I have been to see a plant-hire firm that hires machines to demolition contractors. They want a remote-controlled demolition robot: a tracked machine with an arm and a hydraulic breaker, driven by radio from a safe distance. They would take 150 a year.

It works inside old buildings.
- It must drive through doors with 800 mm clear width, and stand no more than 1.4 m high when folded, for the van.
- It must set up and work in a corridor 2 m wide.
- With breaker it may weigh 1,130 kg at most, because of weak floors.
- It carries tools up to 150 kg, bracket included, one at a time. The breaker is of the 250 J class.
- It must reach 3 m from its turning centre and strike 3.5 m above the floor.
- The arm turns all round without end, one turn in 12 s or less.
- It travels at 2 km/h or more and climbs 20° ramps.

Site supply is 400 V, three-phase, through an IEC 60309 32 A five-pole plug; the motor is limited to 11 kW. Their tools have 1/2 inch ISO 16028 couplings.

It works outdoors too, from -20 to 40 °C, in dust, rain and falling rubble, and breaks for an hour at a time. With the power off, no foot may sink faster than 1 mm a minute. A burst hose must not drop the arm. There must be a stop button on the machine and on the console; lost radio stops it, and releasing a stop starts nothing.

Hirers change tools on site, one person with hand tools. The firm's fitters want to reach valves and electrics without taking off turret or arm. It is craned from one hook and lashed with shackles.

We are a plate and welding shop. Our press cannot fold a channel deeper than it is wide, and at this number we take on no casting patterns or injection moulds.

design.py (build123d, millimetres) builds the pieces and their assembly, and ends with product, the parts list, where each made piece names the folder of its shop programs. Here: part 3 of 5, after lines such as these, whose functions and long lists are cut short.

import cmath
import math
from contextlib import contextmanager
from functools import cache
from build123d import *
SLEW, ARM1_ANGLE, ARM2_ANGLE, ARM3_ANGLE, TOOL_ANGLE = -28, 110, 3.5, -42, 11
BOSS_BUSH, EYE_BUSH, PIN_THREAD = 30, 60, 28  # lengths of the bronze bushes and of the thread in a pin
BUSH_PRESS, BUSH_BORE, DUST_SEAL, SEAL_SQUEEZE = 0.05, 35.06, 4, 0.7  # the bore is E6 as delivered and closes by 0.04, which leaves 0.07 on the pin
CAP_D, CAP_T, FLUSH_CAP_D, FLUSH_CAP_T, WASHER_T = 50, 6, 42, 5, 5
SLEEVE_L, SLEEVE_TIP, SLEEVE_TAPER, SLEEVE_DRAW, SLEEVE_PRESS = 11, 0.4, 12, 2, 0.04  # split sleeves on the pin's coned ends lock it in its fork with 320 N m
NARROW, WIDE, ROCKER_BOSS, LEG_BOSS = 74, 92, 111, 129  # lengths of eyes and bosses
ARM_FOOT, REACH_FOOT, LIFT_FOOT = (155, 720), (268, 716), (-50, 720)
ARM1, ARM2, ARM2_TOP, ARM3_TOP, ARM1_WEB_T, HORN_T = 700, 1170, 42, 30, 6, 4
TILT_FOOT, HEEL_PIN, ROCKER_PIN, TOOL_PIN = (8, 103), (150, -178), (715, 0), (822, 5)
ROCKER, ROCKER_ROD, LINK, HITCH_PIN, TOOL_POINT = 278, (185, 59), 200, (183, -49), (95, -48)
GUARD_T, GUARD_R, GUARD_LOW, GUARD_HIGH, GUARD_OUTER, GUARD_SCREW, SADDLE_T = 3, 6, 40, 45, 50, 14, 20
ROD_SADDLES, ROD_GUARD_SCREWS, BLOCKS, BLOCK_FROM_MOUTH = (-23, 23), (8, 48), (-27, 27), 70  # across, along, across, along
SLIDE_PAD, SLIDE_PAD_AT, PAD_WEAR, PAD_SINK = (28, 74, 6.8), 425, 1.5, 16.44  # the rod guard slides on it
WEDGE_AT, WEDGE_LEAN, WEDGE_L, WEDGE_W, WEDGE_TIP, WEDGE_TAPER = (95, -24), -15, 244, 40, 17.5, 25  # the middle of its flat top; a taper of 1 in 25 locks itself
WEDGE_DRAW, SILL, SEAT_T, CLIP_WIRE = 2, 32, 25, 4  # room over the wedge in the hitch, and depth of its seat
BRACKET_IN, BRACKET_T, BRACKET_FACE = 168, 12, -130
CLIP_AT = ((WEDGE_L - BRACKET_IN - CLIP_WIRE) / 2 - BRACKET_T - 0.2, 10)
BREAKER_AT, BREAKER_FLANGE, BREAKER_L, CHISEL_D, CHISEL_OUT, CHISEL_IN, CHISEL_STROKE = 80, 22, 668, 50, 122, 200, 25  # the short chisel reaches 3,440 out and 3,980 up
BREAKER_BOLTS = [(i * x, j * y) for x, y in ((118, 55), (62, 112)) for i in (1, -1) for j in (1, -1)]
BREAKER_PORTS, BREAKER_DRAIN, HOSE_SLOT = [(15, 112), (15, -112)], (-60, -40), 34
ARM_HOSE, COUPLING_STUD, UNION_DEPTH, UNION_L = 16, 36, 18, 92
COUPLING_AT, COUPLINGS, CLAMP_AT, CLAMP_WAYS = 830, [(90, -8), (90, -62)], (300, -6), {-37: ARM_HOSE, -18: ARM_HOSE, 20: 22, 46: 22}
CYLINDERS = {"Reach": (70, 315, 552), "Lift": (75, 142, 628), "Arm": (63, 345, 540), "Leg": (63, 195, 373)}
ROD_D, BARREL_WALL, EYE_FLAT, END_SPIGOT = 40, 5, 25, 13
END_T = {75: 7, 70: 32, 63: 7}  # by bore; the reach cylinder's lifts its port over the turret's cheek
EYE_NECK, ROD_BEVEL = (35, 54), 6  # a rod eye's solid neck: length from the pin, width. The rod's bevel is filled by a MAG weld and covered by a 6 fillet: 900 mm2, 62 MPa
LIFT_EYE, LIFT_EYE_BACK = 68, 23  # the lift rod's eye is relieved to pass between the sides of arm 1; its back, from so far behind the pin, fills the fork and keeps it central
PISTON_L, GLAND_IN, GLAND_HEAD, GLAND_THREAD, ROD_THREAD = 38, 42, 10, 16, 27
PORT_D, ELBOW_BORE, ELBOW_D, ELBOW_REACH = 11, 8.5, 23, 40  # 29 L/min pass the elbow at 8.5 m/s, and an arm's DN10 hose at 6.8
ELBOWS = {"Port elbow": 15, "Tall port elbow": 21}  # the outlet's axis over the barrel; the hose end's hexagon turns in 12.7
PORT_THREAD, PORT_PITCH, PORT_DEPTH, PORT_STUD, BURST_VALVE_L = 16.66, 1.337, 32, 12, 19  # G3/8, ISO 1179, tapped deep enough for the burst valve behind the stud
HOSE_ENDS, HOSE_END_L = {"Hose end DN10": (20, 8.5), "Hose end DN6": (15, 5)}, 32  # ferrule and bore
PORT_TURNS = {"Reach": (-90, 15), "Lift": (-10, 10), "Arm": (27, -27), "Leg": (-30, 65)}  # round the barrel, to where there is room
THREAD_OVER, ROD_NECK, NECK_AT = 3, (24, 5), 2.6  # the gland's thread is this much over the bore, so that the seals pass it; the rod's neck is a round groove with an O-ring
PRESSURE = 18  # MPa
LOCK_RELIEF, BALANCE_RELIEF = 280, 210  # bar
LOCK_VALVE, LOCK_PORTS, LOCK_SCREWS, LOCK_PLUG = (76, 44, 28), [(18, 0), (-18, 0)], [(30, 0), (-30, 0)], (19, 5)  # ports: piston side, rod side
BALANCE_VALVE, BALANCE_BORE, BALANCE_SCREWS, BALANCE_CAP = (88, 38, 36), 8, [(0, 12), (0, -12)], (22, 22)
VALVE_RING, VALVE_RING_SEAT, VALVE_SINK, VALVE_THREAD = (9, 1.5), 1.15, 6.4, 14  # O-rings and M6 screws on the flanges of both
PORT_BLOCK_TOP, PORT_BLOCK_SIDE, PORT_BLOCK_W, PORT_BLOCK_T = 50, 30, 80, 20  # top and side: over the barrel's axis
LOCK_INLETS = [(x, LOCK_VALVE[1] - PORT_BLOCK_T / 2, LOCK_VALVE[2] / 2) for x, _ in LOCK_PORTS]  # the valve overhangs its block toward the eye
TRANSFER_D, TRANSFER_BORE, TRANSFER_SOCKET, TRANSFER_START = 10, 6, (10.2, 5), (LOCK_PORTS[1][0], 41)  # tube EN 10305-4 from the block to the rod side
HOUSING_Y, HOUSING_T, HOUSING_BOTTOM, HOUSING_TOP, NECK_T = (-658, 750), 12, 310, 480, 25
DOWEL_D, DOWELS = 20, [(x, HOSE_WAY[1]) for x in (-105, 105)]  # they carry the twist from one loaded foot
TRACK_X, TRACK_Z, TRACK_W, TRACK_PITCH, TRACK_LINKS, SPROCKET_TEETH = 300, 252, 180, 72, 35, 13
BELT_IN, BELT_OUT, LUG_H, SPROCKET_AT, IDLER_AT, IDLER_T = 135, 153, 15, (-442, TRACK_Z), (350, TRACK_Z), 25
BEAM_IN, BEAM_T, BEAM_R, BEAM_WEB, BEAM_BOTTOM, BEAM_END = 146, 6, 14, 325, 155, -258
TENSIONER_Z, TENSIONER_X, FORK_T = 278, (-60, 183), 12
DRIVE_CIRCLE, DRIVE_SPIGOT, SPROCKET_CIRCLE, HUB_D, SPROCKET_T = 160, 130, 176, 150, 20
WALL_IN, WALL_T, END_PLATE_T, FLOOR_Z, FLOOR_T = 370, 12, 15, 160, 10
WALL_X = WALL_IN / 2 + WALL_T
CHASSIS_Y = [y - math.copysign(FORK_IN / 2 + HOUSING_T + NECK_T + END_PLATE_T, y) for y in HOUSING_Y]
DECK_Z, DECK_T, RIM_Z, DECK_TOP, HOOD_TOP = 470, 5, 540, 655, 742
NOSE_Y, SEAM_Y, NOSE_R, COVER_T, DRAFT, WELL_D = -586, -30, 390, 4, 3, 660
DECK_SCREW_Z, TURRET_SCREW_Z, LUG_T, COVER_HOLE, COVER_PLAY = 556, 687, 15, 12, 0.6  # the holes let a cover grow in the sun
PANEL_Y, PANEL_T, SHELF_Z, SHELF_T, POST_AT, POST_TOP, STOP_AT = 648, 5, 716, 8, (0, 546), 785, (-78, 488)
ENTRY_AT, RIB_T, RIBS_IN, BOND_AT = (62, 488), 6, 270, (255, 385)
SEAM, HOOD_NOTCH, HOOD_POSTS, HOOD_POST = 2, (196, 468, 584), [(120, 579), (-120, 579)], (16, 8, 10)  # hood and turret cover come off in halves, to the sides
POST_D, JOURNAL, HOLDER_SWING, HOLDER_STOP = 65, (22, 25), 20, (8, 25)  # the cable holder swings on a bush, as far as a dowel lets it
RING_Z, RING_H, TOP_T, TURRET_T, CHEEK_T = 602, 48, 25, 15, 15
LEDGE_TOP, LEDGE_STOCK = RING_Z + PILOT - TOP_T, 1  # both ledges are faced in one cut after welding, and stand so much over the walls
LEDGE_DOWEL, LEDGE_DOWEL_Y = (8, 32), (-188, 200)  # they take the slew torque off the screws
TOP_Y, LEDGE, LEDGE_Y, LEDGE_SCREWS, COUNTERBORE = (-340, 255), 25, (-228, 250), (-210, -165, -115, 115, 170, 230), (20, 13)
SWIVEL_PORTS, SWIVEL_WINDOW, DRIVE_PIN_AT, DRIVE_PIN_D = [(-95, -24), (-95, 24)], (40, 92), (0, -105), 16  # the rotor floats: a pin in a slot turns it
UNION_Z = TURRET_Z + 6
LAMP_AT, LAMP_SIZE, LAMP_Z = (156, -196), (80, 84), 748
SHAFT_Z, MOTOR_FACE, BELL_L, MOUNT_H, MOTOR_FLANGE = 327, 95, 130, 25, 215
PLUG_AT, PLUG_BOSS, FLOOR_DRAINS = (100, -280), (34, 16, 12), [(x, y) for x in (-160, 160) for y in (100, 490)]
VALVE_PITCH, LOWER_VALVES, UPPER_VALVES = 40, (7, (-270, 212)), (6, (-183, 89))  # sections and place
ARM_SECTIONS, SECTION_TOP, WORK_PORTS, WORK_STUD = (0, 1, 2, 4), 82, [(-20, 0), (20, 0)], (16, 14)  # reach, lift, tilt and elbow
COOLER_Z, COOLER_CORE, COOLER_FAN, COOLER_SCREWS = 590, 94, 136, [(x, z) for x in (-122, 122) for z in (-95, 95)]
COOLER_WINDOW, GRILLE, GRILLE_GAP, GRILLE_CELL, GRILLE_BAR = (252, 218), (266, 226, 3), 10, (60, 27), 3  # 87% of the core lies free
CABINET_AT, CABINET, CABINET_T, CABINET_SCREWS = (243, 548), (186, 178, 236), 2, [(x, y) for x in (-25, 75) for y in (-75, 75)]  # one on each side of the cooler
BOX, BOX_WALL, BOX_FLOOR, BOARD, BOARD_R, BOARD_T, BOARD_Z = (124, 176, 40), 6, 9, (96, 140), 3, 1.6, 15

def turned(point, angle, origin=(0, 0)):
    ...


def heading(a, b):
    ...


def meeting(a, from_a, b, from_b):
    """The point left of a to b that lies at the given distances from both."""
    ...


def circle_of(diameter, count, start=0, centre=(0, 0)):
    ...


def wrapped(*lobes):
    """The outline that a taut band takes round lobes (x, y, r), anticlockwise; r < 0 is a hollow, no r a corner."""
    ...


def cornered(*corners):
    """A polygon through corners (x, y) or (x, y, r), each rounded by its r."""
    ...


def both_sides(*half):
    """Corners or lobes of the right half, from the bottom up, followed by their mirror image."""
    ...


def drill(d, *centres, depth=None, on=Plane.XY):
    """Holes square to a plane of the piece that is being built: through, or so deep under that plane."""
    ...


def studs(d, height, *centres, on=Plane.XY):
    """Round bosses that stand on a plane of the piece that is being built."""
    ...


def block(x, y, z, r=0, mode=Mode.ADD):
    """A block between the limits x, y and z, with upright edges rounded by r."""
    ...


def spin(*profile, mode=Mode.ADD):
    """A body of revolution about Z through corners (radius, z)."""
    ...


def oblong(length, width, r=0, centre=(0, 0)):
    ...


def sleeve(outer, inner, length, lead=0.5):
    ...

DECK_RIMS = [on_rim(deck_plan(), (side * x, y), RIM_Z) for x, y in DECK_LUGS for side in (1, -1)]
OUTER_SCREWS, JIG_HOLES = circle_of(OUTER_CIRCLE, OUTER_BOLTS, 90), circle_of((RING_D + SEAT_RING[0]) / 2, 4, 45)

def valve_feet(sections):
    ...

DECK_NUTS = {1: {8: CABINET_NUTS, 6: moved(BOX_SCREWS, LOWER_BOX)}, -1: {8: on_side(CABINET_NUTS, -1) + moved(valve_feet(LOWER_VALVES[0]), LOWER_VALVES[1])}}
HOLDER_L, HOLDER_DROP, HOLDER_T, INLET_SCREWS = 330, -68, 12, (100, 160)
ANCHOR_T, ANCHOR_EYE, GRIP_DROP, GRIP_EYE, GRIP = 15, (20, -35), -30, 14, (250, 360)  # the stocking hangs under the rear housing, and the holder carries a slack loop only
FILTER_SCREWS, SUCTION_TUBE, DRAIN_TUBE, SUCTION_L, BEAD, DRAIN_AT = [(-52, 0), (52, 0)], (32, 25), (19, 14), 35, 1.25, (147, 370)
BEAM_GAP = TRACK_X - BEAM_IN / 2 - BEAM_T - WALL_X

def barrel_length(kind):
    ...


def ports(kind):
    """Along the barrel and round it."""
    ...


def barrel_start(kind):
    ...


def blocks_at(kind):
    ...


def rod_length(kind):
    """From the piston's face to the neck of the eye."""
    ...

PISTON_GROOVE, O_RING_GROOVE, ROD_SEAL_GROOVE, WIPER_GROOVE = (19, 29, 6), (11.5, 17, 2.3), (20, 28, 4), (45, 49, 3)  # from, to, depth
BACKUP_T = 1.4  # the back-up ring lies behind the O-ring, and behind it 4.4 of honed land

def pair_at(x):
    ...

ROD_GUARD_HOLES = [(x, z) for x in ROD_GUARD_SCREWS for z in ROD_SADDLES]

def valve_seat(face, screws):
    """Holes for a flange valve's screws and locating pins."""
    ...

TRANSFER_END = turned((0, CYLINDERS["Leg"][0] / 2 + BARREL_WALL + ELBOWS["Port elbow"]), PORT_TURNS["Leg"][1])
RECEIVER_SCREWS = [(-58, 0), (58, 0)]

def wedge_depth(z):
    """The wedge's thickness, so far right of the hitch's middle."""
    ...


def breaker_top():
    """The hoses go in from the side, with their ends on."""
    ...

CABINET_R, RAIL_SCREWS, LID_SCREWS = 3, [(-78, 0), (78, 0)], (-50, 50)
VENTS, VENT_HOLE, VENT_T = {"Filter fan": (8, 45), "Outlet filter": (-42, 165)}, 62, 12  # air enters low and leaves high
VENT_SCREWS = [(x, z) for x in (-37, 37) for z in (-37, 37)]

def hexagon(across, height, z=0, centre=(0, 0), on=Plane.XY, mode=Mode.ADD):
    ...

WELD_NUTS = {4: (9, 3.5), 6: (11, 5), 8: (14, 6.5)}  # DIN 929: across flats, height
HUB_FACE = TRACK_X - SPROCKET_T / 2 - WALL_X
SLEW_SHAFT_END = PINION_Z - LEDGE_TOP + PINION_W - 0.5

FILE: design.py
def make_motor_rotor():
    with BuildPart() as rotor:
        spin((0, -329.8), (20, -329.8), (20, -280), (62.5, -280), (62.5, -60), (20, -60), (20, 0), (19, 0), (19, 79), (18, 80), (0, 80))
        block((0, 22), (-5, 5), (35, 75))
    return rotor.part


def make_jaw_coupling():
    with BuildPart() as coupling:
        spin((19.02, 30), (40, 30), (40, 72), (37, 72), (37, 92), (40, 92), (40, 118), (11.12, 118), (11.12, 88.8), (0, 88.8), (0, 80.2), (19.02, 80.2))
        block((0, 22.3), (-5.02, 5.02), (30, 80.2), mode=Mode.SUBTRACT)
        block((0, 14.2), (-3.2, 3.2), (88.8, 118), mode=Mode.SUBTRACT)
    return coupling.part


def make_bell_housing():
    with BuildPart() as bell:
        spin((80, 5), (90.02, 5), (90.02, 0), (125, 0), (125, 16), (90, 16), (88, BELL_L), (50.85, BELL_L), (50.85, BELL_L - 22), (80, BELL_L - 22))
        drill(13.5, *circle_of(MOTOR_FLANGE, 4, 45))
        drill(12, *circle_of(146, 2), depth=22, on=Plane.XY.offset(BELL_L))  # SAE B
    return bell.part


def make_pump():
    with BuildPart() as pump:
        extrude(wrapped((-73, 0, 15), (0, -1, 60), (73, 0, 15), (0, 1, 60)), 15)
        studs(101.6, -9)
        block((-58, 58), (-62, 62), (15, 130), 25)
        block((-66, 66), (-58, 58), (130, 170), 14)
        block((-30, 30), (60, 92), (60, 140), 4)
        studs(30, 96, (74, 42), on=Plane.YZ.offset(-48))  # the power regulator takes the swash plate back above 140 bar
        drill(14, *circle_of(146, 2))
        drill(25.1, depth=120, on=Plane.XY.offset(111))
        drill(77, depth=62, on=Plane.XY.offset(96))
    return pump.part


def make_pump_shaft():
    with BuildPart() as shaft:
        spin((0, -41), (10.5, -41), (11.1, -40), (11.1, -10), (12.5, -10), (12.5, 35), (37.5, 35), (37.5, 95), (12.5, 95), (12.5, 110.8), (0, 110.8))
        block((0, 14), (-3.17, 3.17), (-38, -14))
    return shaft.part


def make_rubber_mount():
    with BuildPart() as mount:
        spin((0, -10), (5, -10), (5, 0), (25, 0), (25, MOUNT_H), (5, MOUNT_H), (5, MOUNT_H + 30), (0, MOUNT_H + 30))
    return mount.part


def valve_port(sections, k, side):
    """The mouth of a work port; sections -1 and `sections` are the inlet and the outlet."""
    return WORK_PORTS[side > 0][0], (k - (sections - 1) / 2) * VALVE_PITCH, SECTION_TOP + WORK_STUD[1]


def section_face(sections, k):
    return Pos(0, valve_port(sections, k, 1)[1], SECTION_TOP)


def make_valve_bank(sections, blank=None, flanged=()):
    half = sections * VALVE_PITCH / 2
    with BuildPart() as bank:
        block((-36, 36), (-half - 62, half + 62), (0, 10), 6)
        block((-34, 34), (-half - 38, half + 38), (10, 78))
        for k in range(-1, sections + 1):
            face = Plane(section_face(sections, k))
            y = face.origin.Y
            block((-38, 38), (y - 19, y + 19), (10, SECTION_TOP), 3)
            if k in flanged:
                drill(BALANCE_BORE, *WORK_PORTS, depth=VALVE_THREAD, on=face)
                valve_seat(face, BALANCE_SCREWS)
            else:
                studs(*WORK_STUD, *WORK_PORTS, on=face)
            if 0 <= k < sections and k != blank:
                studs(34, 132, (y, 42), on=Plane.YZ.offset(-66))
        drill(9, *valve_feet(sections))
    return bank.part


def make_oil_cooler():
    """From the rear panel, Z forward, Y up."""
    with BuildPart() as cooler:
        block((-132, 132), (-115, 115), (0, COOLER_CORE), 5)
        studs(205, COOLER_FAN)
        spin((35, COOLER_FAN - 20), (96, COOLER_FAN - 20), (96, COOLER_FAN), (35, COOLER_FAN), mode=Mode.SUBTRACT)
        drill(8, *COOLER_SCREWS, depth=16, on=Plane.XY.offset(16))
    return cooler.part


def make_return_filter():
    with BuildPart() as unit:
        spin((0, -150), (35, -150, 8), (35, 0), (40, 0), (40, 58, 8), (0, 58))
        extrude(wrapped((-52, 0, 11), (0, -1, 42), (52, 0, 11), (0, 1, 42)), 10)
        hexagon(24, 8, 58)
        drill(9, *FILTER_SCREWS)
    return unit.part


def make_filler_breather():
    with BuildPart() as unit:
        spin((0, -10), (12, -10), (12, 0), (18, 0), (18, 20), (32, 20), (32, 52, 8), (0, 52))
    return unit.part


def make_drain_plug():
    with BuildPart() as plug:
        studs(PLUG_BOSS[1], -10)
        studs(22, 5)
        hexagon(8, 7, -2, mode=Mode.SUBTRACT)
    return plug.part


def make_oil_sensor():
    with BuildPart() as unit:
        spin((0, -130), (6, -130), (6, -10), (10, -10), (10, 0), (10, 28), (0, 28))
        hexagon(27, 10)
    return unit.part


def make_coupling_socket():
    """Flat-face coupling, ISO 16028, with its plug in; the bulkhead thread points to -Z."""
    with BuildPart() as unit:
        spin((0, -COUPLING_STUD), (11, -COUPLING_STUD), (11, 0), (14, 0), (14, 30), (19, 30), (19, 85), (16, 88), (16, 120), (12, 124), (12, 140), (14, 140), (14, 185), (0, 185))
        for z in (0, 105, 126):
            hexagon(32 if z < 120 else 27, 12, z)
    return unit.part


def make_hose_union():
    with BuildPart() as unit:
        spin((0, 0), (12, 0), (12, 48), (14, 48), (14, UNION_L), (0, UNION_L))
        hexagon(30, 20)
        hexagon(27, 16, 26)
        drill(22, depth=UNION_DEPTH, on=Plane.YX)  # it seals on the stud's end
    return unit.part


def make_bulkhead_nut():
    with BuildPart() as nut:
        hexagon(30, 8)
        drill(22)
    return nut.part


def make_hose_clamp(ways=4, end=62, height=34, seat=22):
    with BuildPart() as clamp:
        block((-15, 15), (-50, end), (0, height), 4)
        for y, d in list(CLAMP_WAYS.items())[:ways]:
            drill(d + 1, (y, height / 2), on=Plane.YZ)
        drill(9)
        drill(15, depth=height - seat, on=Plane.XY.offset(height))
    return clamp.part


def make_twin_clamp():
    return make_hose_clamp(2, 12, 24, 10)


def make_lifting_ring():
    with BuildPart() as ring:
        with BuildLine(Plane.XY.offset(9)) as loop:
            FilletPolyline((0, -30), (76, -30), (76, 30), (0, 30), radius=18, close=True)
        with BuildSketch(Plane.XZ), Locations((0, 9)):
            Circle(8)
        sweep(path=loop.wire())
        extrude(Plane.XZ * cornered(*both_sides((22, 0), (22, 5), (13, 26, 12))), 18, both=True)
    return ring.part


ACCUMULATOR_AT = (-168, 0)
RETAINER = (-17, 148, 173)  # the bar in the chisel's notch: its flank, bottom and top


def make_breaker():
    """From its top face down; X away from the machine."""
    rows = [(BREAKER_FLANGE - 2, -85, 92, 68), (150, -88, 97, 74), (275, -78, 88, 68), (380, -68, 60, 56), (480, -63, 53, 54), (580, -60, 52, 54)]  # depth, back, front, half width
    with BuildPart() as body:
        extrude(breaker_top(), -BREAKER_FLANGE)
        loft([Plane.XY.offset(-depth) * oblong(front - back, 2 * half, 34, ((front + back) / 2, 0)) for depth, back, front, half in rows])
        block((-65, 65), (-62, 62), (-625, -575), 20)
        spin((0, -BREAKER_L), (38, -BREAKER_L, 6), (38, -620), (0, -620))
        extrude(Plane.XZ * cornered((-40, -580), (-88, -520, 20), (-88, -480, 20), (-40, -430)), 60, both=True)  # retainer
        studs(26, 128, (-55, -505), on=Plane.XZ.offset(-64))
        for y in (-30, 30):
            extrude(Plane.YZ.offset(-84) * oblong(22, 44, 10, (y, -500)), -10, mode=Mode.SUBTRACT)
        block((-95, -72), (-5, 5), (-560, -450), mode=Mode.SUBTRACT)
        for d, reach in ((164, 118), (134, 130)):  # accumulator and its cover
            studs(d, reach, ACCUMULATOR_AT, on=Plane.ZY)
        drill(8, *circle_of(116, 8, 22.5, ACCUMULATOR_AT), depth=6, on=Plane.ZY.offset(130))
        with BuildSketch(Plane.ZY.offset(80)) as lip:
            with Locations(ACCUMULATOR_AT):
                Circle(88)
                Circle(74, mode=Mode.SUBTRACT)
            add(oblong(50, 200, 0, (ACCUMULATOR_AT[0] - 75, 0)), mode=Mode.INTERSECT)
        extrude(lip.sketch, 54)
        extrude(Plane.XZ * cornered((-30, -125, 12), (15, -215, 22), (70, -125, 12)), 128, both=True)  # port pads
        studs(18, 262, (-5, -145), (45, -145), on=Plane.XZ.offset(-131))
        for port in BREAKER_PORTS:
            hexagon(27, 18, -125, port)
            studs(26, 75, port, on=Plane.XY.offset(-125))  # the hose's ferrule
        drill(13.5, *BREAKER_BOLTS, depth=BREAKER_FLANGE)
        drill(CHISEL_D + 0.2, depth=CHISEL_IN + CHISEL_STROKE, on=Plane.XY.offset(CHISEL_IN + CHISEL_STROKE - BREAKER_L))
        block((-30, RETAINER[0]), (-30, 30), [z - BREAKER_L for z in RETAINER[1:]])
    return body.part


def make_chisel():
    with BuildPart() as chisel:
        spin((0, -CHISEL_OUT), (5, -CHISEL_OUT), (CHISEL_D / 2 - 4, 30 - CHISEL_OUT), (CHISEL_D / 2, 70 - CHISEL_OUT), (CHISEL_D / 2, CHISEL_IN), (0, CHISEL_IN))
        block((-30, RETAINER[0] + 0.2), (-30, 30), (RETAINER[1] - CHISEL_STROKE, RETAINER[2]), mode=Mode.SUBTRACT)
    return chisel.part


def make_wedge_clip():
    """Its straight leg stands on the Y axis; the other one springs round the wedge's edge."""
    edge, under = WEDGE_W / 2 - CLIP_AT[1] + CLIP_WIRE / 2, -wedge_depth(CLIP_AT[0] - WEDGE_L / 2)
    with BuildPart() as clip:
        with BuildLine() as wire:
            FilletPolyline((0, -48), (0, 44), (30, 44), (30, 20), (edge, 8), (edge, under - 1), (edge - 2, under - 8), (edge + 8, -48), radius=9)
        with BuildSketch(Plane.XZ.offset(48)) as section:
            Circle(CLIP_WIRE / 2)
        sweep(section.sketch, wire.wire())
    return clip.part


LAMP_FOOT = LAMP_SIZE[1] / 2 + 51


def make_work_lamp():
    with BuildPart() as lamp:
        extrude(oblong(*LAMP_SIZE, 20), 120)
        split(bisect_by=Plane((0, 0, 86), z_dir=(0, -0.6, 0.8)), keep=Keep.BOTTOM)
        fillet(lamp.faces().sort_by(Axis.Z)[-1].edges(), 6)
        block((-15, 15), (0, LAMP_FOOT + 14), (0, 6), 5)
        drill(9, (0, LAMP_FOOT))
    return lamp.part

def make_radio_receiver():
    with BuildPart() as unit:
        block((-48, 48), (-35, 35), (0, 45), 8)
        block((-68, 68), (-15, 15), (0, 5), 6)
        studs(10, 150, (30, 15))
        drill(6.6, *RECEIVER_SCREWS)
    return unit.part


GLAND_HEIGHTS, GLAND_STUDS = {16: 25, 25: 30}, {16: 8, 25: 14}


def make_cable_gland(d):
    with BuildPart() as unit:
        spin((0, -GLAND_STUDS[d]), (d / 2, -GLAND_STUDS[d]), (d / 2, 0), (0.6 * d, 0), (0.6 * d, GLAND_HEIGHTS[d], 3), (0, GLAND_HEIGHTS[d]))
        hexagon(1.25 * d, 5)
        drill(0.7 * d)
    return unit.part


def make_vent_plug():
    with BuildPart() as plug:
        spin((0, -11), (11, -11), (11, 0), (15, 0), (15, 10, 4), (0, 10))
    return plug.part


def make_earth_stud():
    with BuildPart() as stud:
        spin((0, 0), (7, 0), (7, 4), (3, 4), (3, 16), (0, 16))
        hexagon(10, 5, 7)
    return stud.part


def make_gland_nut(d):
    with BuildPart() as nut:
        hexagon(1.25 * d, 5)
        drill(d)
    return nut.part


def make_board_spacer():
    return sleeve(6, 3.2, BOARD_Z - BOX_FLOOR, 0)


def make_grille_spacer():
    return sleeve(16, 8.4, GRILLE_GAP, 0)


def make_din_rail():
    with BuildPart() as rail:
        half = [(13.5, 0), (13.5, 6.5), (17.5, 6.5), (17.5, 7.5), (12.5, 7.5), (12.5, 1)]
        extrude(Plane.YZ * cornered(*both_sides(*half)), 85, both=True)  # EN 60715, 35 x 7.5
        drill(4.5, *RAIL_SCREWS)
    return rail.part


def make_rail_unit(width, depth, height):
    """Switchgear that clips on a DIN rail."""
    with BuildPart() as unit:
        half = [(17.5, 7.5), (17.5, 6.5), (16.9, 6.5), (17.5, 4.5), (depth / 2, 4.5), (depth / 2, height - 22), (23, height - 22), (23, height)]
        extrude(Plane.YZ * cornered(*both_sides(*half)), width / 2, both=True)
    return unit.part


def make_filter(depth):
    """A louvred frame over a mat; its body, with the fan if it has one, reaches so deep into the cabinet."""
    with BuildPart() as unit:
        extrude(oblong(86, 86, 5), VENT_T)
        extrude(oblong(VENT_HOLE - 1, VENT_HOLE - 1, 6), -depth)
        with BuildSketch(Plane.XY.offset(VENT_T)), GridLocations(0, 9, 1, 7):
            Rectangle(60, 5)
        extrude(amount=-5, mode=Mode.SUBTRACT)
        drill(4.5, *VENT_SCREWS)
    return unit.part


def make_isolator():
    with BuildPart() as switch:
        block((-24, 24), (-24, 24), (-CABINET_T - 60, -CABINET_T), 4)
        studs(22, 12, on=Plane.XY.offset(-CABINET_T))
        drill(6.1, depth=30, on=Plane.XY.offset(10))
    return switch.part


def make_isolator_collar():
    with BuildPart() as collar:
        studs(46, 14)
        drill(22, depth=11, on=Plane.YX)
        drill(6.1)
        with BuildSketch(Plane.XY.offset(14)) as quarter:
            Circle(20)
            add(oblong(30, 30, 0, (13, 13)), mode=Mode.INTERSECT)
        extrude(quarter.sketch, -2, mode=Mode.SUBTRACT)
    return collar.part


def make_isolator_knob():
    with BuildPart() as knob:
        spin((0, -19.9), (3, -19.9), (3, 14.05), (22, 14.05), (22, 17), (0, 17))
        block((-6, 6), (-20, 20), (17, 30), 3)
        studs(4, 2, (16, 0), on=Plane.XY.offset(12.3))
    return knob.part


def make_stop_button():
    with BuildPart() as button:
        spin((0, -18), (11, -18), (11, 0), (15, 0), (15, 30), (20, 30), (20, 44, 7), (0, 44))
    return button.part


def make_stop_contacts():
    with BuildPart() as contacts:
        block((-15, 15), (-20, 20), (0, 32), 3)
        drill(22, depth=12, on=Plane.YX)
    return contacts.part


def make_mains_plug():
    """IEC 60309, 32 A, with the supply's connector on; along X, its foot on z = 0."""
    with BuildPart() as plug:
        profile = cornered((70, 0), (400, 0), (400, 18), (365, 22), (355, 33), (270, 38), (265, 46), (215, 46), (210, 38), (110, 32), (95, 20), (70, 17))
        revolve(Pos(0, 0, 48) * profile, Axis((0, 0, 48), (1, 0, 0)))
        block((88, 172), (-14, 14), (0, 35), 4)
        drill(8, *[(x, 0) for x in INLET_SCREWS], depth=14, on=Plane.XY.offset(14))
    return plug.part


def make_cable_grip():
    """A wire stocking round the site's cable, on a rope with an eye: it takes the pull, and the connector none."""
    with BuildPart() as grip:
        studs(26, GRIP_EYE)
        studs(4, GRIP[0] + 10, (0, GRIP_EYE - 3), on=Plane.YZ)
        revolve(oblong(GRIP[1] - GRIP[0], 2, 0, (sum(GRIP) / 2, 9.5)), Axis.X)
        drill(12.5)
    return grip.part


# ---------------------------------------------------------------- the list of pieces
S355, S235, DC01, CRMO, IRON = "structural steel S355", "mild steel S235", "steel DC01", "alloy steel 42CrMo4", "ductile iron"
YELLOW, GREY, BLACK, ZINC = "#e8a912 paint", "#55575a paint", "black paint", "zinc steel"
COARSE = {3: 0.5, 4: 0.7, 6: 1, 8: 1.25, 10: 1.5, 12: 1.75, 16: 2}
PIECES = {}


def made(material, finish, *names, **more):
    for name in names:
        PIECES[name] = {"folder": name.lower().replace(" ", "_"), "material": material, "finish": finish, **more}


def bought(name, sold_as, finish, material, grams, *threads):
    PIECES[name] = {"bought": sold_as, "finish": finish, "material": material, "grams": grams, **({"threads": list(threads)} if threads else {})}


def thread(d, start, end, at=(0, 0), male=False, pitch=None):
    return {"male": male, "d": d, "pitch": pitch or COARSE[d], "from": [*at, start], "to": [*at, end]}


def tapped(d, start, end, centres):
    return [thread(d, start, end, at) for at in centres]


made(S355, GREY, "Chassis wall", "Chassis floor", "Belly hatch", "Chassis end", "Ledge", "Ring plate", "Left beam half", "Right beam half", "Beam end", "Beam bulkhead", "Beam rib", "Idler guide",
     "Outer housing plate", "Inner housing plate", "Housing neck", "Housing web", "Housing doubler", "Cable anchor", "Leg boss", "Shield axle", "Turret plate", "Seat ring", "Turret cheek")
made(S235, GREY, "Left deck wing", "Right deck wing", "Nose band", "Rear panel", "Cooler grille", "Panel rib", "Shelf", "Hood post", "Cable post", "Deck lug", "Turret lug", "Lamp post", "Beam hatch")
made(S235, BLACK, "Tank shell", "Tank back", "Tank side", "Tank baffle", "Tank lid", "Tank cover", "Suction stub", "Drain stub", "Plug boss", "Transfer tube")
made(S355, YELLOW, "Left leg half", "Right leg half", "Leg doubler", "Leg belly", "Foot plate", "Leg shield", "Pin collar", "Heel collar", "Arm boss", "Rocker boss", "First arm side", "First arm web", "First arm back", "Second arm side",
     "Second arm back", "Second arm belly", "Coupling roof", "Third arm side", "Third arm back", "Third arm belly", "Third arm end", "Horn plate", "Tilt link")
made("structural steel S690", YELLOW, "Rocker")  # up to 310 MPa at the relief pressures
made(S355, BLACK, "Cable holder", "Idler", "Idler fork plate", "Idler fork base", "Narrow eye", "Wide eye", "Narrow rod eye", "Wide rod eye", "Lift rod eye", "Cylinder end 75", "Cylinder end 70", "Cylinder end 63",
     "Low saddle", "High saddle", "Rod saddle", "Barrel block 75", "Barrel block 70", "Barrel block 63", "Port block", "Mast guard", "Lift guard",
     "Elbow barrel guard", "Elbow rod guard", "Tilt barrel guard", "Tilt rod guard", "Coupling bracket", "Bracket foot", "Hitch plate", "Wedge seat", "Hitch stub", "Bracket cheek", "Bracket plate")
made(S355, BLACK, "Idler hub", folder="arm_boss")
made("wear steel 450 HB", BLACK, "Sprocket")
made("steel C45", BLACK, "Track roller")
made(CRMO, "blackened steel", "Short pin", "Guard pin", "Flush pin", "Turret pin", "Arm pin", "Rocker pin", "Leg pin", "Hitch pin", "Idler axle", "Roller axle", "Slew pinion")
made(CRMO, ZINC, "Lock wedge", "Pin cap", "Flush cap")  # a cap bridges the pin's end, and carries the screw's pull to the sleeve
made("wear steel 450 HB", ZINC, "End washer")
made("PC-ABS", YELLOW, "Nose cover", "Rear hood", "Right rear hood", "Turret cover", "Right turret cover", "Turret hatch")
made("rubber NR", "black rubber", "Foot pad")
made(S235, "steel", "Pad plate")
made("rubber NBR", "black rubber", "Control box gasket", "Tank gasket")
made("foam", "black rubber", "Cabinet gasket")
made(DC01, "light grey paint", "Cabinet", "Right cabinet", "Cabinet front", "Cabinet end", "Cabinet vent end", "Cabinet lid")
made(S235, ZINC, "Switchgear plate")
made(S235, "light grey paint", "Lid bar")
made("aluminium 6061-T6", "anodised aluminium", "Control box", "Control box lid")
made("FR4", "green plastic", "Valve driver board")
made("acetal (POM)", "black plastic", "Slide pad")
for kind, (bore, _, _) in CYLINDERS.items():
    made(S355, BLACK, f"{kind} barrel", threads=[thread(bore + THREAD_OVER, barrel_length(kind), barrel_length(kind) - GLAND_THREAD, pitch=1.5)])
    made(S355, "chrome", f"{kind} rod", threads=[thread(ROD_THREAD, -ROD_NECK[1], -30, male=True, pitch=2)])
for bore in (75, 70, 63):
    made(IRON, "steel", f"Piston {bore}", threads=[thread(ROD_THREAD, PISTON_L - ROD_NECK[1], 0, pitch=2)])
    made(IRON, "blackened steel", f"Gland {bore}", threads=[thread(bore + THREAD_OVER, GLAND_IN - 4, GLAND_IN - GLAND_THREAD + 1, male=True, pitch=1.5)])
    bought(f"Piston seal {bore}", f"compact piston seal with guide rings {bore} x {bore - 12} x 10", "blue rubber", "rubber NBR", 15)
    PIECES[f"Gland O-ring {bore}"] = {"bought": f"ORING {bore - 5}x3", "material": "rubber NBR"}
    bought(f"Back-up ring {bore}", f"back-up seal ring for O-ring {bore - 5} x 3, bore {bore}, 55 Shore D", "white plastic", "TPU", 1)
PIECES["Piston O-ring"] = {"bought": f"ORING {ROD_NECK[0]}x3", "material": "rubber NBR"}

SCREW_KINDS = {"ISO4017": "Hex screw", "ISO4762": "Cap screw", "ISO7380": "Button screw", "ISO10642": "Countersunk screw"}
PIECES["Lock nut M10"], PIECES["Lock nut M12"] = {"bought": "ISO7040 M10"}, {"bought": "ISO7040 M12"}
for d, (_, height) in WELD_NUTS.items():
    bought(f"Weld nut M{d}", f"hexagon weld nut DIN 929 M{d}", "steel", S235, d - 3, thread(d, 0, height))
bought("Cover collar", "flanged compression limiter 8.4 x 10.5 x 4.6, flange 24 x 2", ZINC, "steel", 7)
PIECES["Dowel"] = {"bought": f"ISO2338 {DOWEL_D}x40"}
PIECES["Ledge dowel"] = {"bought": f"ISO2338 {LEDGE_DOWEL[0]}x{LEDGE_DOWEL[1]}"}
PIECES["Stop dowel"] = {"bought": f"ISO2338 {HOLDER_STOP[0]}x24"}
bought("Holder bush", "bronze plain bearing 22 x 25 x 11, self-lubricating", "bronze", "bronze", 10)
bought("Cable grip", "wire cable stocking for 15 to 20 mm with rope and eye, 8 kN", ZINC, "steel", 120)
bought("Earth stud", "weld-on earth stud M6 with nut", "copper", S235, 6)
bought("Shoulder screw, thread lock", "shoulder screw ISO 7379 12 x 10, M10", "steel", "steel", 35, thread(10, 0, -16, male=True))
bought("Boss bush", "bronze plain bearing ISO 4379 35 x 42 x 30, graphite plugs", "bronze", "bronze", 110)
bought("Eye bush", "bronze plain bearing ISO 4379 35 x 42 x 60, graphite plugs", "bronze", "bronze", 220)
bought("Dust seal", "pivot wiper ring 35 x 42 x 4", "black rubber", "rubber NBR", 3)
bought("Pin sleeve", "split taper sleeve 35 x 11 for expanding pivot pins, 12 degrees", ZINC, "steel", 14)
bought("Rod seal", "polyurethane rod seal 40 x 48 x 8", "blue rubber", "TPU", 6)
bought("Rod wiper", "polyurethane wiper seal 40 x 46 x 4", "blue rubber", "TPU", 3)
for elbow, height in ELBOWS.items():
    bought(elbow, f"weld-on port elbow G3/8, long thread, axis {height} high", BLACK, S235, 110,
           {"male": False, "d": PORT_THREAD, "pitch": PORT_PITCH, "from": [ELBOW_REACH, 0, height], "to": [ELBOW_REACH - PORT_DEPTH, 0, height]})
bought("Burst valve", "screw-in hose-burst valve G3/8, 350 bar, set to shut at 45 L/min", "steel", "steel", 20, thread(PORT_THREAD, BURST_VALVE_L, 0, male=True, pitch=PORT_PITCH))
bought("Tube elbow", "weld-on port elbow with socket for tube 10, axis 15 high", BLACK, S235, 160)
bought("Lock valve", f"double pilot-operated check valve, flange type, G3/8, 15 L/min, 350 bar, leak-free poppets, pilot ratio 4:1, thermal reliefs {LOCK_RELIEF} bar", ZINC, "steel", 650,
       *[{"male": False, "d": PORT_THREAD, "pitch": PORT_PITCH, "from": [x, y, z], "to": [x, y - PORT_STUD - 2, z]} for x, y, z in LOCK_INLETS])
bought("Counterbalance valve", f"double counterbalance valve, flanged on a valve section, 40 L/min, leak-free poppets, pilot ratio 3:1, set to {BALANCE_RELIEF} bar", ZINC, "steel", 1050)
PIECES["Valve O-ring"] = {"bought": f"ORING {VALVE_RING[0]}x{VALVE_RING[1]}", "material": "rubber NBR"}
for hose_end in HOSE_ENDS:
    bought(hose_end, f"crimped hose end {hose_end.split()[-1]} with stud G3/8 and sealing ring, ISO 1179-2", ZINC, "steel", 60, thread(PORT_THREAD, 0, -PORT_STUD, male=True, pitch=PORT_PITCH))
bought("Rubber track", "rubber track belt 180 x 72 x 35 with steel cords and cores", "black rubber", "rubber", 28000)
TRACK_DRIVE = "hydraulic track motor with planetary gearbox and spring brake 900 N m, 315 cm3 a turn"
bought("Track motor", TRACK_DRIVE, GREY, "cast iron", 10000, *tapped(12, 0, 20, circle_of(DRIVE_CIRCLE, 6)))
bought("Track hub", TRACK_DRIVE, GREY, "cast iron", 9000, *tapped(10, HUB_FACE, HUB_FACE - 16, circle_of(SPROCKET_CIRCLE, 8)))
bought("Track tensioner", "track tensioner, grease ram with recoil pack", BLACK, "steel", 3500, thread(16, 0, 26), thread(16, TENSIONER_X[1] - TENSIONER_X[0], TENSIONER_X[1] - TENSIONER_X[0] - 26))
SLEW_RING = "sealed four-point ball slewing bearing 290 x 470 x 48, outer teeth m5 z92"
bought("Slew inner ring", SLEW_RING, "steel", CRMO, 13000)
bought("Slew gear ring", SLEW_RING, "steel", CRMO, 17000, *tapped(12, RING_H, RING_H - 24, OUTER_SCREWS))
SLEW_MOTOR = "hydraulic orbital motor 200 cm3, 450 N m, with spring brake 500 N m, taper-roller output bearings 18 kN, crossover and counterbalance valves"
bought("Slew motor", SLEW_MOTOR, BLACK, "cast iron", 14000)
bought("Slew motor shaft", SLEW_MOTOR, "steel", "steel", 1500, thread(12, SLEW_SHAFT_END, SLEW_SHAFT_END - PIN_THREAD))
SWIVEL = "four-way hydraulic rotary union with twelve-way slip ring"
bought("Swivel housing", SWIVEL, "steel", "steel", 5000)
bought("Swivel rotor", SWIVEL, "steel", "steel", 6500, *[thread(22, UNION_Z - LEDGE_TOP - 3, UNION_Z - LEDGE_TOP + UNION_DEPTH, port, True, 1.5) for port in SWIVEL_PORTS])
MOTOR = "three-phase induction motor IEC 132M B34, 400 V 11 kW 1460 rpm, with thermistors"
bought("Motor stator", MOTOR, "#3d5a78 paint", "aluminium", 52000, *tapped(12, 0, -20, circle_of(MOTOR_FLANGE, 4, 45)))
bought("Motor rotor", MOTOR, "steel", "steel", 22000)
PUMP = "load-sensing axial piston pump 28 cm3 with power regulator set to 70 N m, SAE B, 180 bar"
bought("Pump", PUMP, BLACK, "cast iron", 14000)
bought("Pump shaft", PUMP, "steel", "steel", 2500)
bought("Jaw coupling", "jaw coupling size 38 with elastomer spider, keyed bores 38 and 22.2", "steel", "cast iron", 2200)
bought("Bell housing", "bell housing IEC 132 to SAE B", "aluminium", "aluminium", 3200, *tapped(12, BELL_L, BELL_L - 22, circle_of(146, 2)))
bought("Motor mount", "anti-vibration mount 50 x 25, studs M10", "black rubber", "steel", 150, thread(10, 0, -10, male=True), thread(10, MOUNT_H, MOUNT_H + 30, male=True))
bought("Lower valve bank", "proportional valve bank, 7 load-sensing sections with check valves, 4 with ports open to tank in neutral, relief 180 bar, pressure sensor, coils 24 V 0.6 A", "steel", "cast iron", 19000)
bought("Upper valve bank", "proportional valve bank, 5 load-sensing sections with check valves and port reliefs (tool 150 bar), 4 with flange ports open to tank in neutral, leak-oil plate, coils 24 V 0.6 A",
       "steel", "cast iron", 17000, *tapped(6, SECTION_TOP, SECTION_TOP - VALVE_THREAD, [(x, y + valve_port(UPPER_VALVES[0], k, 1)[1]) for k in ARM_SECTIONS for x, y in BALANCE_SCREWS]))
bought("Oil cooler", "air-blast oil cooler 6 kW at 40 K with fan 24 V 80 W", BLACK, "aluminium", 8500, *tapped(8, 0, 16, COOLER_SCREWS))
bought("Return filter", "tank-top return filter 10 um 60 L/min with blockage switch", "aluminium", "aluminium", 1200)
bought("Filler breather", "filler breather M24 x 1.5 with dipstick", "black plastic", "PA6", 120, thread(24, 0, -10, male=True, pitch=1.5))
bought("Drain plug", "magnetic screw plug ISO 9974-4 M16 x 1.5 with NBR sealing ring", ZINC, "steel", 25, thread(16, 0, -10, male=True, pitch=1.5))
bought("Oil sensor", "oil level and temperature sensor M20 x 1.5, 24 V", "brass", "brass", 150, thread(20, 0, -10, male=True, pitch=1.5))
bought("Coupling socket", "flat-face quick coupling ISO 16028 1/2 inch, bulkhead M22 x 1.5", ZINC, "steel", 750, thread(22, 0, -COUPLING_STUD, male=True, pitch=1.5))
bought("Bulkhead nut", "bulkhead lock nut ISO 8434-1 M22 x 1.5", ZINC, "steel", 25, thread(22, 0, 8, pitch=1.5))
bought("Hose union", "crimped hose end 1/2 inch with union M22 x 1.5", ZINC, "steel", 250, thread(22, 0, 18, pitch=1.5))
bought("Hose clamp", "four-way hose clamp, sliding fit, 2 x 16 and 2 x 22 mm", "black plastic", "PP", 70)
bought("Twin clamp", "twin hose clamp, sliding fit, 2 x 16 mm", "black plastic", "PP", 25)
bought("Lifting ring", "weld-on folding lifting ring EN 1677-1, 3.15 t", YELLOW, S355, 550)
BREAKER = "solid-body hydraulic breaker 250 J, 25 to 45 L/min, with moil point 50 mm"
bought("Breaker", BREAKER, "#4f3f2c paint", "ductile iron", 104000)
bought("Chisel", BREAKER, "steel", CRMO, 5000)
bought("Wedge clip", "spring cotter (R-clip) DIN 11024, wire 4", ZINC, "spring steel", 22)
PIECES["Wedge clip"]["flexible"] = True
bought("Work lamp", "LED work lamp 24 V 18 W IP67", "white plastic", "aluminium", 450)
bought("Radio receiver", "radio receiver 2.4 GHz, 24 V 3 W, CAN, two stop relays and a start relay, in a set with its console, whose latching stop button opens both stop relays", "black plastic", "PA6", 450)
bought("Vent plug", "pressure-equalising vent with membrane M22 x 1.5 IP68", "black plastic", "PA6", 8, thread(22, 0, -11, male=True, pitch=1.5))
bought("Board spacer", "nylon spacer 6 x 3.2 x 6", "white plastic", "PA6", 0.2)
bought("Grille spacer", "steel spacer 16 x 8.4 x 10", ZINC, "steel", 11)
for d in GLAND_HEIGHTS:
    bought(f"Cable gland M{d}", f"cable gland M{d} x 1.5 IP68", "black plastic", "PA6", d, thread(d, 0, -GLAND_STUDS[d], male=True, pitch=1.5))
    bought(f"Gland nut M{d}", f"gland lock nut M{d} x 1.5", "black plastic", "PA6", 3, thread(d, 0, 5, pitch=1.5))
bought("DIN rail", "top-hat rail EN 60715 35 x 7.5, 170 long", ZINC, "steel", 55)
RAIL_UNITS = {"Overload relay": (45, 97, 97), "Contactor": (45, 85, 107), "Safety relay": (22.5, 99, 114), "Earth terminal": (8, 58, 46), "Through terminal": (6, 58, 46),
              "Power supply": (62, 124, 117), "Soft starter": (45, 125, 150), "Circuit protector": (36, 90, 98)}
# From the outer wall inward; the low terminals leave air beside the supply and the starter. 15 m3/h carry off each cabinet's 28 W at 5 K over the air under the hood.
RAIL_ROWS = {1: ("Overload relay", "Contactor", "Contactor", "Earth terminal", "Safety relay"),
             -1: ("Power supply", "Earth terminal", "Earth terminal", "Soft starter", "Through terminal", "Circuit protector")}
bought("Contactor", "contactor 400 V 25 A with mirror contact, coil 24 V", "grey plastic", "PA6", 560)
bought("Overload relay", "motor circuit breaker with overload release 20 to 25 A and control fuse", "grey plastic", "PA6", 350)
bought("Safety relay", "two-channel safety relay 24 V with monitored start, three make contacts 6 A", "yellow plastic", "PA6", 190)
bought("Soft starter", "soft starter 400 V 11 kW with bypass and phase-order correction", "dark grey plastic", "PA6", 750)
bought("Power supply", "power supply 400 V to 24 V 10 A, fused", "aluminium", "aluminium", 750)
bought("Circuit protector", "electronic fuse 24 V, four channels set to 4, 2, 6 and 1 A", "grey plastic", "PA6", 130)
bought("Earth terminal", "earth terminal block 6 mm2, four ways, bonded to its rail", "green plastic", "PA6", 25)
bought("Through terminal", "feed-through terminal block 4 mm2", "grey plastic", "PA6", 10)
bought("Filter fan", "filter fan 24 V 2 W, 15 m3/h with its outlet filter, IP54", "light grey plastic", "PA6", 130)
bought("Outlet filter", "louvred outlet filter 86 x 86, IP54", "light grey plastic", "PA6", 60)
ISOLATOR = "isolator switch 400 V 32 A, three poles, for a 22 mm hole"
bought("Isolator", ISOLATOR, "black plastic", "PA6", 180, thread(22, 0, 10, male=True, pitch=1))
HANDLE = "padlockable isolator handle with detents at on and off, collar nut M22 x 1"
bought("Isolator collar", HANDLE, "yellow plastic", "PA6", 20, thread(22, 0, 11, pitch=1))
bought("Isolator knob", HANDLE, "black plastic", "PA6", 15)
bought("Stop button", "emergency stop head 22 mm, latching", "red plastic", "PA6", 40, thread(22, 0, -18, male=True, pitch=1.5))
bought("Stop contacts", "contact block with fixing nut M22 x 1.5, two break contacts 24 V", "black plastic", "PA6", 30, thread(22, 0, 12, pitch=1.5))
bought("Mains plug", "mains inlet with connector IEC 60309, 400 V 32 A, five poles", "red plastic", "PA6", 700, *tapped(8, 0, 14, [(x, 0) for x in INLET_SCREWS]))


# ---------------------------------------------------------------- putting it together
PLACES, BODIES, JOINS, STEPS, LINKS = {}, {"chassis": []}, [], [[]], ["chassis"]
JOINTS, LOOPS, STOPS, COUPLES, FOLLOWERS, DRIVES = [], [], [], [], [], []
UP, DOWN, FLIP = (0, 0, 1), (0, 0, -1), Rot(180, 0, 0)


def point(at, *xyz):
    return [round(v, 3) for v in (at * Pos(*xyz or (0, 0, 0))).position]


def toward(at, *xyz):
    return [round(v, 6) for v in ((at * Pos(*xyz)).position - at.position).normalized()]


def frame(parent, origin, angle=0):
    return parent * Pos(*origin) * Rot(0, 0, angle)


def place(piece, at, body=None):
    PLACES.setdefault(piece, []).append(at)
    copy = f"{piece}-{len(PLACES[piece])}"
    BODIES.setdefault(body or LINKS[-1], []).append(copy)
    return copy


def step(copies, way, travel, then=(), **more):
    """`then`: further moves on the way out, after the first."""
    way_out = {"path": [[travel * v for v in way], *map(list, then)]} if then else {"from": list(way), "travel": travel}
    STEPS[-1].append({"put": list(copies), **way_out, **more})
    return copies


def fit(piece, at, way=UP, travel=200, then=(), **joins):
    """Places a copy as the next step; it comes from `way` in its own coordinates. joins: weld=[copies], press=..., glue=..."""
    copy = place(piece, at)
    step([copy], toward(at, *way), travel, then)
    JOINS.extend([copy, other, kind] for kind, others in joins.items() for other in others)
    return copy


def fit_unit(at, fixed, moving, body, way=UP, travel=300, turn=0):
    """A bought unit that moves: both parts go in together."""
    return step([place(fixed, at), place(moving, at * Rot(0, 0, turn), body)], toward(at, *way), travel)


def screws(size, at, centres=((0, 0),), then=()):
    """Screws whose heads bear on the plane z = 0 of `at`."""
    standard, sizes = size.split()
    name = f"{SCREW_KINDS[standard]} {sizes}, thread lock"  # a nylon patch on every screw: the breaker shakes them all
    PIECES[name] = {"bought": size}
    return step([place(name, at * Pos(*c)) for c in centres], toward(at, *UP), int(sizes.split("x")[1]) + 2, then)


def weld_nuts(d, at, centres, sheet):
    """Nuts under a sheet whose underside is the plane z = 0 of `at`."""
    for nut in step([place(f"Weld nut M{d}", at * Pos(*c) * FLIP) for c in centres], toward(at, *DOWN), 10):
        JOINS.append([nut, sheet, "weld"])


@contextmanager
def link(name):
    LINKS.append(name)
    yield
    LINKS.pop()


@contextmanager
def group(name, way, travel, **more):
    STEPS.append([])
    yield
    steps = STEPS.pop()
    STEPS[-1].append({"group": name, "steps": steps})
    step(["@" + name], way, travel, **more)


def joint(name, on, at, span=None, kind="hinge", axis=UP, **more):
    JOINTS.append({"name": name, "type": kind, "on": on, "moves": name, "at": point(at), "axis": toward(at, *axis), **({"range": [round(v, 2) for v in span]} if span else {}), **more})


def faces(at, width):
    """Both outer faces of something centred across Z, each with Z outward."""
    return at * Pos(0, 0, width / 2), at * FLIP * Pos(0, 0, width / 2)


def cheeks(at, inside, t):
    """The places of two like plates that stand `inside` apart."""
    return at * Pos(0, 0, -inside / 2 - t), at * Pos(0, 0, inside / 2)


def across(at, a, b):
    """The place of a flat web that runs from a to b, on their left."""
    return frame(at, ((a[0] + b[0]) / 2, (a[1] + b[1]) / 2), heading(a, b)) * Rot(-90, 0, 0)


def nearest(at, pieces):
    return min(((place.position - at.position).length, f"{piece}-{k}") for piece in pieces for k, place in enumerate(PLACES[piece], 1))[1]


def pivot(piece, span, at, *fork):
    """A pin that is locked in its fork: on each end a screw and a cap press a split sleeve up its cone, tight into the fork's bore."""
    fit(piece, at * Pos(0, 0, SLEEVE_DRAW - span / 2), travel=span + 5)
    for face in faces(at, span):
        fit("Pin sleeve", face, travel=SLEEVE_L + 5, press=[nearest(face, fork)])
        if piece == "Flush pin":
            fit("Flush cap", face, travel=10)
            screws("ISO10642 M8x20", face * Pos(0, 0, FLUSH_CAP_T))
        else:
            fit("Pin cap", face, travel=10)
            screws("ISO4017 M12x25", face * Pos(0, 0, CAP_T))


def dust_seals(boss, at, length):
    for face in faces(at, length):
        fit("Dust seal", face * Pos(0, 0, -DUST_SEAL), travel=10, press=[boss])


def bushes(boss, at, length):
    for face in faces(at, length - 2 * DUST_SEAL):
        fit("Boss bush", face * Pos(0, 0, -BOSS_BUSH), travel=BOSS_BUSH + 10, press=[boss])
    dust_seals(boss, at, length)


def collars(piece, at, width, plates):
    for face, side in zip(faces(at, width), reversed(plates)):
        fit(piece, face, travel=20, weld=[side])


def halves(piece, at):
    left = fit(f"Left {piece} half", at)
    return [left, fit(f"Right {piece} half", at, travel=20, weld=[left])]


SIDE = Plane((0, 0, 0), (0, -1, 0), (-1, 0, 0)).location
CROSS = Plane.XZ.location
TURRET = Rot(0, 0, SLEW)
ARM = TURRET * SIDE
SHOULDER = turned((ARM1, 0), ARM1_ANGLE, ARM_FOOT)
ELBOW = turned((ARM2, 0), ARM2_ANGLE, SHOULDER)
ROCKER_AT, WRIST = turned(ROCKER_PIN, ARM3_ANGLE, ELBOW), turned(TOOL_PIN, ARM3_ANGLE, ELBOW)
HITCH_AT = turned(HITCH_PIN, TOOL_ANGLE, WRIST)
LINK_AT = meeting(ROCKER_AT, ROCKER, HITCH_AT, LINK)
FIRST, SECOND, THIRD, TOOL = frame(ARM, ARM_FOOT, ARM1_ANGLE), frame(ARM, SHOULDER, ARM2_ANGLE), frame(ARM, ELBOW, ARM3_ANGLE), frame(ARM, WRIST, TOOL_ANGLE)
ROCKERS, TILT_LINK = frame(ARM, ROCKER_AT, heading(ROCKER_AT, LINK_AT)), frame(ARM, LINK_AT, heading(LINK_AT, HITCH_AT))
BREAKER_TOP = TOOL * Pos(BREAKER_AT, BRACKET_FACE - BRACKET_T) * Rot(-90, 0, 0)
POWER = Pos(0, MOTOR_FACE, SHAFT_Z) * CROSS
PANEL = Pos(0, PANEL_Y) * CROSS
ANCHOR = Pos(-ANCHOR_T, HOUSING_Y[1], HOUSING_BOTTOM) * Plane.YZ.location
STOCKING = frame(ANCHOR, ANCHOR_EYE, GRIP_DROP) * Pos(0, 0, ANCHOR_T)
TRACKS = {"left": (1, Pos(TRACK_X, 0) * SIDE), "right": (-1, Pos(-TRACK_X, 0) * SIDE)}
ALONG, AWAY = Rot(0, 90, 0), Rot(90, 0, 0)
FRAMES, PORTS = {"chassis": Location(), "cable holder": Location(), "slew": TURRET, "arm 1": FIRST, "arm 2": SECOND, "arm 3": THIRD, "tool tilt": TOOL}, {}


def mouth(body, xyz, out, at=None):
    """Where a hose or cable leaves a piece, and which way."""
    at = FRAMES[body] if at is None else at
    return [body, point(at, *xyz), toward(at, *out)]

def cylinder_guards(name, kind, ends, inner, outer):
    """The barrel's guard is held at both ends. The rod's stands on two long saddles, and its free end lies on a pad."""
    def web(k, height):
        return ends[k] * Pos(0, height) * Rot(-90, 0, 0)

    low = GUARD_LOW if outer else GUARD_HIGH
    pad = web(0, low + GUARD_T) * Pos(SLIDE_PAD_AT if inner else blocks_at(kind), 0)
    with link(f"{name} barrel"):
        if inner:
            with group(f"{name} guard", toward(pad, *UP), 90):
                shield = fit(inner, ends[0], (0, 1, 0))
                if outer:
                    weld_nuts(6, pad * Pos(0, 0, -GUARD_T), pair_at(0), shield)
            screws("ISO7380 M8x12", web(0, low + GUARD_T), [(GUARD_SCREW, 0), *pair_at(blocks_at(kind))])
        if outer:
            fit("Slide pad", pad, travel=20)
            screws("ISO10642 M6x16", pad * Pos(0, 0, SLIDE_PAD[2] - PAD_WEAR), pair_at(0))
    if outer:
        with link(f"{name} rod"):
            fit(outer, ends[1], (0, 1, 0), 90)
            screws("ISO7380 M8x12", web(1, GUARD_OUTER + GUARD_T), ROD_GUARD_HOLES)


def flange_valve(name, piece, face, height, ways, screw, centres):
    """Its O-rings are greased into their seats before it goes on."""
    with group(name, toward(face, *UP), 40):
        fit(piece, face)
        step([place("Valve O-ring", face * Pos(*way, VALVE_RING_SEAT / 2)) for way in ways], toward(face, *DOWN), 10)
    screws(screw, face * Pos(0, 0, height - VALVE_SINK), centres)


PORT_BLOCK_AT = Plane((barrel_start("Leg") + ports("Leg")[0][0], 0, 0), UP, (1, 0, 0)).location


def port_block(name, at, shell, elbow):
    """The tube is TIG-welded into the block. Both slide along the barrel until the tube is in its elbow, and are welded oil-tight all round."""
    with group(f"{name} port block", toward(at, *DOWN), barrel_length("Leg")):
        seat = fit("Port block", at, weld=[shell])
        start = Plane((0, 0, PORT_BLOCK_T / 2 - TRANSFER_SOCKET[1]), UP, (0, 1, 0)).location
        fit("Transfer tube", frame(at, TRANSFER_START, heading(TRANSFER_START, TRANSFER_END)) * start, (1, 0, 0), 10, weld=[seat, elbow])


def lock_valve(name, at):
    """No hose lies between it and the oil that holds the leg. Gives the places of its two hose ends."""
    face = at * Pos(0, PORT_BLOCK_TOP) * Rot(-90, 0, 0)
    flange_valve(f"{name} lock valve", "Lock valve", face, LOCK_VALVE[2], LOCK_PORTS, "ISO4762 M6x30", LOCK_SCREWS)
    return [face * Pos(*inlet) * Rot(-90, 0, 0) for inlet in LOCK_INLETS]


def cylinder(name, kind, on, pushes, plane, foot, head, eyes, guards=(None, None), flip=False, way=(0, 1, 0), travel=200, elbows=(180, 180)):
    """Builds a cylinder aside and brings it between its pins. Its guards' webs lie left of foot to head, or right if flipped; its ports on the other side.
    elbows: where the two hoses leave, in degrees from the way to the head."""
    bore, stroke, shut = CYLINDERS[kind]
    length, at = math.dist(foot, head), frame(plane, foot, heading(foot, head)) * (FLIP if flip else Location())
    tube, crown = at * Pos(barrel_start(kind), 0) * ALONG, at * Pos(length - EYE_NECK[0] - rod_length(kind), 0) * ALONG
    neck, ends = tube * Pos(0, 0, barrel_length(kind) - GLAND_IN), (at, at * Pos(length, 0) * Rot(0, 180, 0))
    FRAMES[f"{name} barrel"] = at

    def eye_on(k, other):
        width, shield = {"Narrow": NARROW, "Wide": WIDE, "Lift": WIDE}[eyes[k]], guards[k]
        copy = fit(eyes[k] + (" eye", " rod eye")[k], ends[k] * Pos(0, 0, -width / 2), (-1, 0, 0), 20, weld=[other])
        if shield and k:
            for z in ROD_SADDLES:
                fit("Rod saddle", ends[k] * Pos(0, 0, z - SADDLE_T / 2), (0, 1, 0), 40, weld=[copy])
        elif shield:
            fit("Low saddle" if "barrel" in shield else "High saddle", ends[k] * Pos(0, 0, -SADDLE_T / 2), (0, 1, 0), 40, weld=[copy])
        fit("Eye bush", ends[k] * Pos(0, 0, -EYE_BUSH / 2), travel=WIDE, press=[copy])
        dust_seals(copy, ends[k], LIFT_EYE if eyes[k] == "Lift" else width)

    with group(f"{name} cylinder", toward(at, *way), travel):
        with link(f"{name} barrel"):
            shell, outlets = fit(f"{kind} barrel", tube), []
            seats = [at * Rot(turn, 0, 0) * Pos(barrel_start(kind) + z, -bore / 2 - BARREL_WALL) * AWAY * Rot(0, 0, angle) for (z, turn), angle in zip(ports(kind), elbows)]
            if kind == "Leg":
                port_block(name, at * PORT_BLOCK_AT, shell, fit("Tube elbow", seats[1], travel=20, weld=[shell]))
            else:
                for seat, turn in zip(seats, PORT_TURNS[kind]):
                    elbow = "Tall port elbow" if abs(turn) == 90 else "Port elbow"  # a guard's flange passes under the tall one
                    fit(elbow, seat, travel=20, weld=[shell])
                    outlets.append(seat * Pos(ELBOW_REACH, 0, ELBOWS[elbow]) * ALONG)
            for turn in (90, -90) * any(guards):
                fit(f"Barrel block {bore}", at * Pos(blocks_at(kind), 0) * Rot(0, turn, 0) * Pos(0, 0, -SADDLE_T / 2), (0, 1, 0), 40, weld=[shell])
            end = fit(f"Cylinder end {bore}", tube * Pos(0, 0, -END_T[bore]), DOWN, 20, weld=[shell])  # the tube is honed with elbows and blocks on, and closed after that
            eye_on(0, end)
            for outlet in outlets:
                fit("Burst valve", outlet * Pos(0, 0, -PORT_DEPTH), travel=PORT_DEPTH + 2)
            for outlet in outlets or lock_valve(name, at * PORT_BLOCK_AT):
                fit("Hose end DN6" if kind == "Leg" else "Hose end DN10", outlet, travel=PORT_STUD + 2)
                PORTS.setdefault(name, []).append(mouth(f"{name} barrel", (0, 0, HOSE_END_L), UP, outlet))
        with group(f"{name} ram", toward(at, 1, 0, 0), barrel_length(kind) + 5), link(f"{name} rod"):
            ram = fit(f"{kind} rod", crown)
            eye_on(1, ram)
            with group(f"{name} gland", toward(at, -1, 0, 0), rod_length(kind) + 40), link(f"{name} barrel"):
                guide = fit(f"Gland {bore}", neck)
                fit("Rod seal", neck * Pos(0, 0, ROD_SEAL_GROOVE[0]), DOWN, 30)
                fit("Rod wiper", neck * Pos(0, 0, WIPER_GROOVE[0]), UP, 15)
                fit(f"Back-up ring {bore}", neck * Pos(0, 0, O_RING_GROOVE[1] - BACKUP_T), DOWN, 20)
                fit(f"Gland O-ring {bore}", neck * Pos(0, 0, O_RING_GROOVE[1] - BACKUP_T - 2), DOWN, 20)
            fit("Piston O-ring", crown * Pos(0, 0, -ROD_NECK[1] / 2), DOWN, 35)
            with group(f"{name} piston", toward(at, -1, 0, 0), 40):
                plunger = fit(f"Piston {bore}", crown * Pos(0, 0, -PISTON_L), glue=[ram])  # screwed on, and the glue is its thread lock
                fit(f"Piston seal {bore}", crown * Pos(0, 0, PISTON_GROOVE[0] - PISTON_L), UP, 25)
        JOINS.append([guide, shell, "glue"])  # the gland is screwed home with thread lock too
        cylinder_guards(name, kind, ends, *guards)
    joint(f"{name} barrel", on, frame(plane, foot))
    joint(f"{name} rod", f"{name} barrel", at * Pos(barrel_start(kind) + barrel_length(kind) - GLAND_IN, 0), (shut - length, shut + stroke - length), "slide", (1, 0, 0))
    LOOPS.append({"between": [f"{name} rod", pushes], "at": point(plane, *head), "axis": toward(plane, *UP)})
    STOPS.extend({"joint": f"{name} rod", "at": limit, "between": [plunger, stop]} for limit, stop in zip(JOINTS[-1]["range"], (end, guide)))
    pulls = name in ("lift", "tilt")  # these carry the tool on the ring round the rod
    force = PRESSURE * math.pi * (bore**2 - pulls * ROD_D**2) / 4 // 1000 * 1000
    # Its brake is the oil that its lock valve or counterbalance valve shuts in
    DRIVES.append({"joint": f"{name} rod", "by": [shell, ram], "rated": force, "peak": force, "speed": 40 if kind == "Leg" else 110, "brake": True})


def build_chassis():
    floor = fit("Chassis floor", SIDE)
    walls = [fit("Chassis wall", at, way, 30, weld=[floor]) for at, way in zip(cheeks(SIDE, WALL_IN, WALL_T), (DOWN, UP))]
    ends = [fit("Chassis end", Pos(0, y) * Rot(0, 0, 180 * (y > 0)) * CROSS, travel=30, weld=walls) for y in CHASSIS_Y]
    wings = []
    for wall, (name, (side, track)) in zip(walls, TRACKS.items()):
        fit("Ledge", Pos(side * (WALL_IN - LEDGE) / 2, 0, LEDGE_TOP + LEDGE_STOCK - LEDGE), travel=40, weld=[wall])
        with group(f"{name} beam", (side, 0, 0), 60):
            beam = halves("beam", track)
            fit("Beam bulkhead", Pos(side * TRACK_X, FORK_T - TENSIONER_X[0]) * CROSS, (0, -1, 0), weld=beam)
            for at, half in zip(cheeks(frame(track, IDLER_AT), BEAM_IN - 2 * FORK_T, FORK_T), beam):
                fit("Idler guide", at, (0, -1, 0), weld=[half])
            fit("Beam end", Pos(side * TRACK_X, 10 - BEAM_END) * CROSS, DOWN, 30, weld=beam)
            for y in (-275, -105, 20, 240):
                JOINS.append([fit("Beam rib", Pos(side * (WALL_X + BEAM_GAP / 2), y, TRACK_Z) * CROSS, (-side, 0, 0), 30, weld=[beam[side > 0]]), wall, "weld"])
        with group(f"{name} wing", (side, 0, 0), 40):
            wings.append(fit(f"{name.title()} deck wing", Pos(0, 0, DECK_Z - DECK_T), weld=[wall]))
            for d, centres in DECK_NUTS[side].items():
                weld_nuts(d, Pos(0, 0, DECK_Z - DECK_T), centres, wings[-1])
    fit("Earth stud", Pos(*BOND_AT, DECK_Z), weld=wings[:1])
    fit("Nose band", Pos(0, NOSE_Y + NOSE_R, DECK_Z - DECK_T), (0, -1, 0), weld=wings)
    panel = fit("Rear panel", PANEL, DOWN, 40, weld=[*walls, *wings])
    ribs = [fit("Panel rib", at, (1, 0, 0), 40, weld=[panel, ends[1]]) for at in cheeks(SIDE, RIBS_IN, RIB_T)]
    shelf = fit("Shelf", Pos(0, 0, SHELF_Z), weld=[panel, *ribs])
    fit("Cable post", Pos(*POST_AT, SHELF_Z + SHELF_T), weld=[shelf])
    for at in HOOD_POSTS:
        fit("Hood post", Pos(*at, SHELF_Z + SHELF_T), weld=[shelf])
    for k, rim in enumerate(DECK_RIMS):
        fit("Deck lug", rim * AWAY * Pos(0, 0, -LUG_T / 2), (0, 1, 0), weld=[wings[k % 2]])
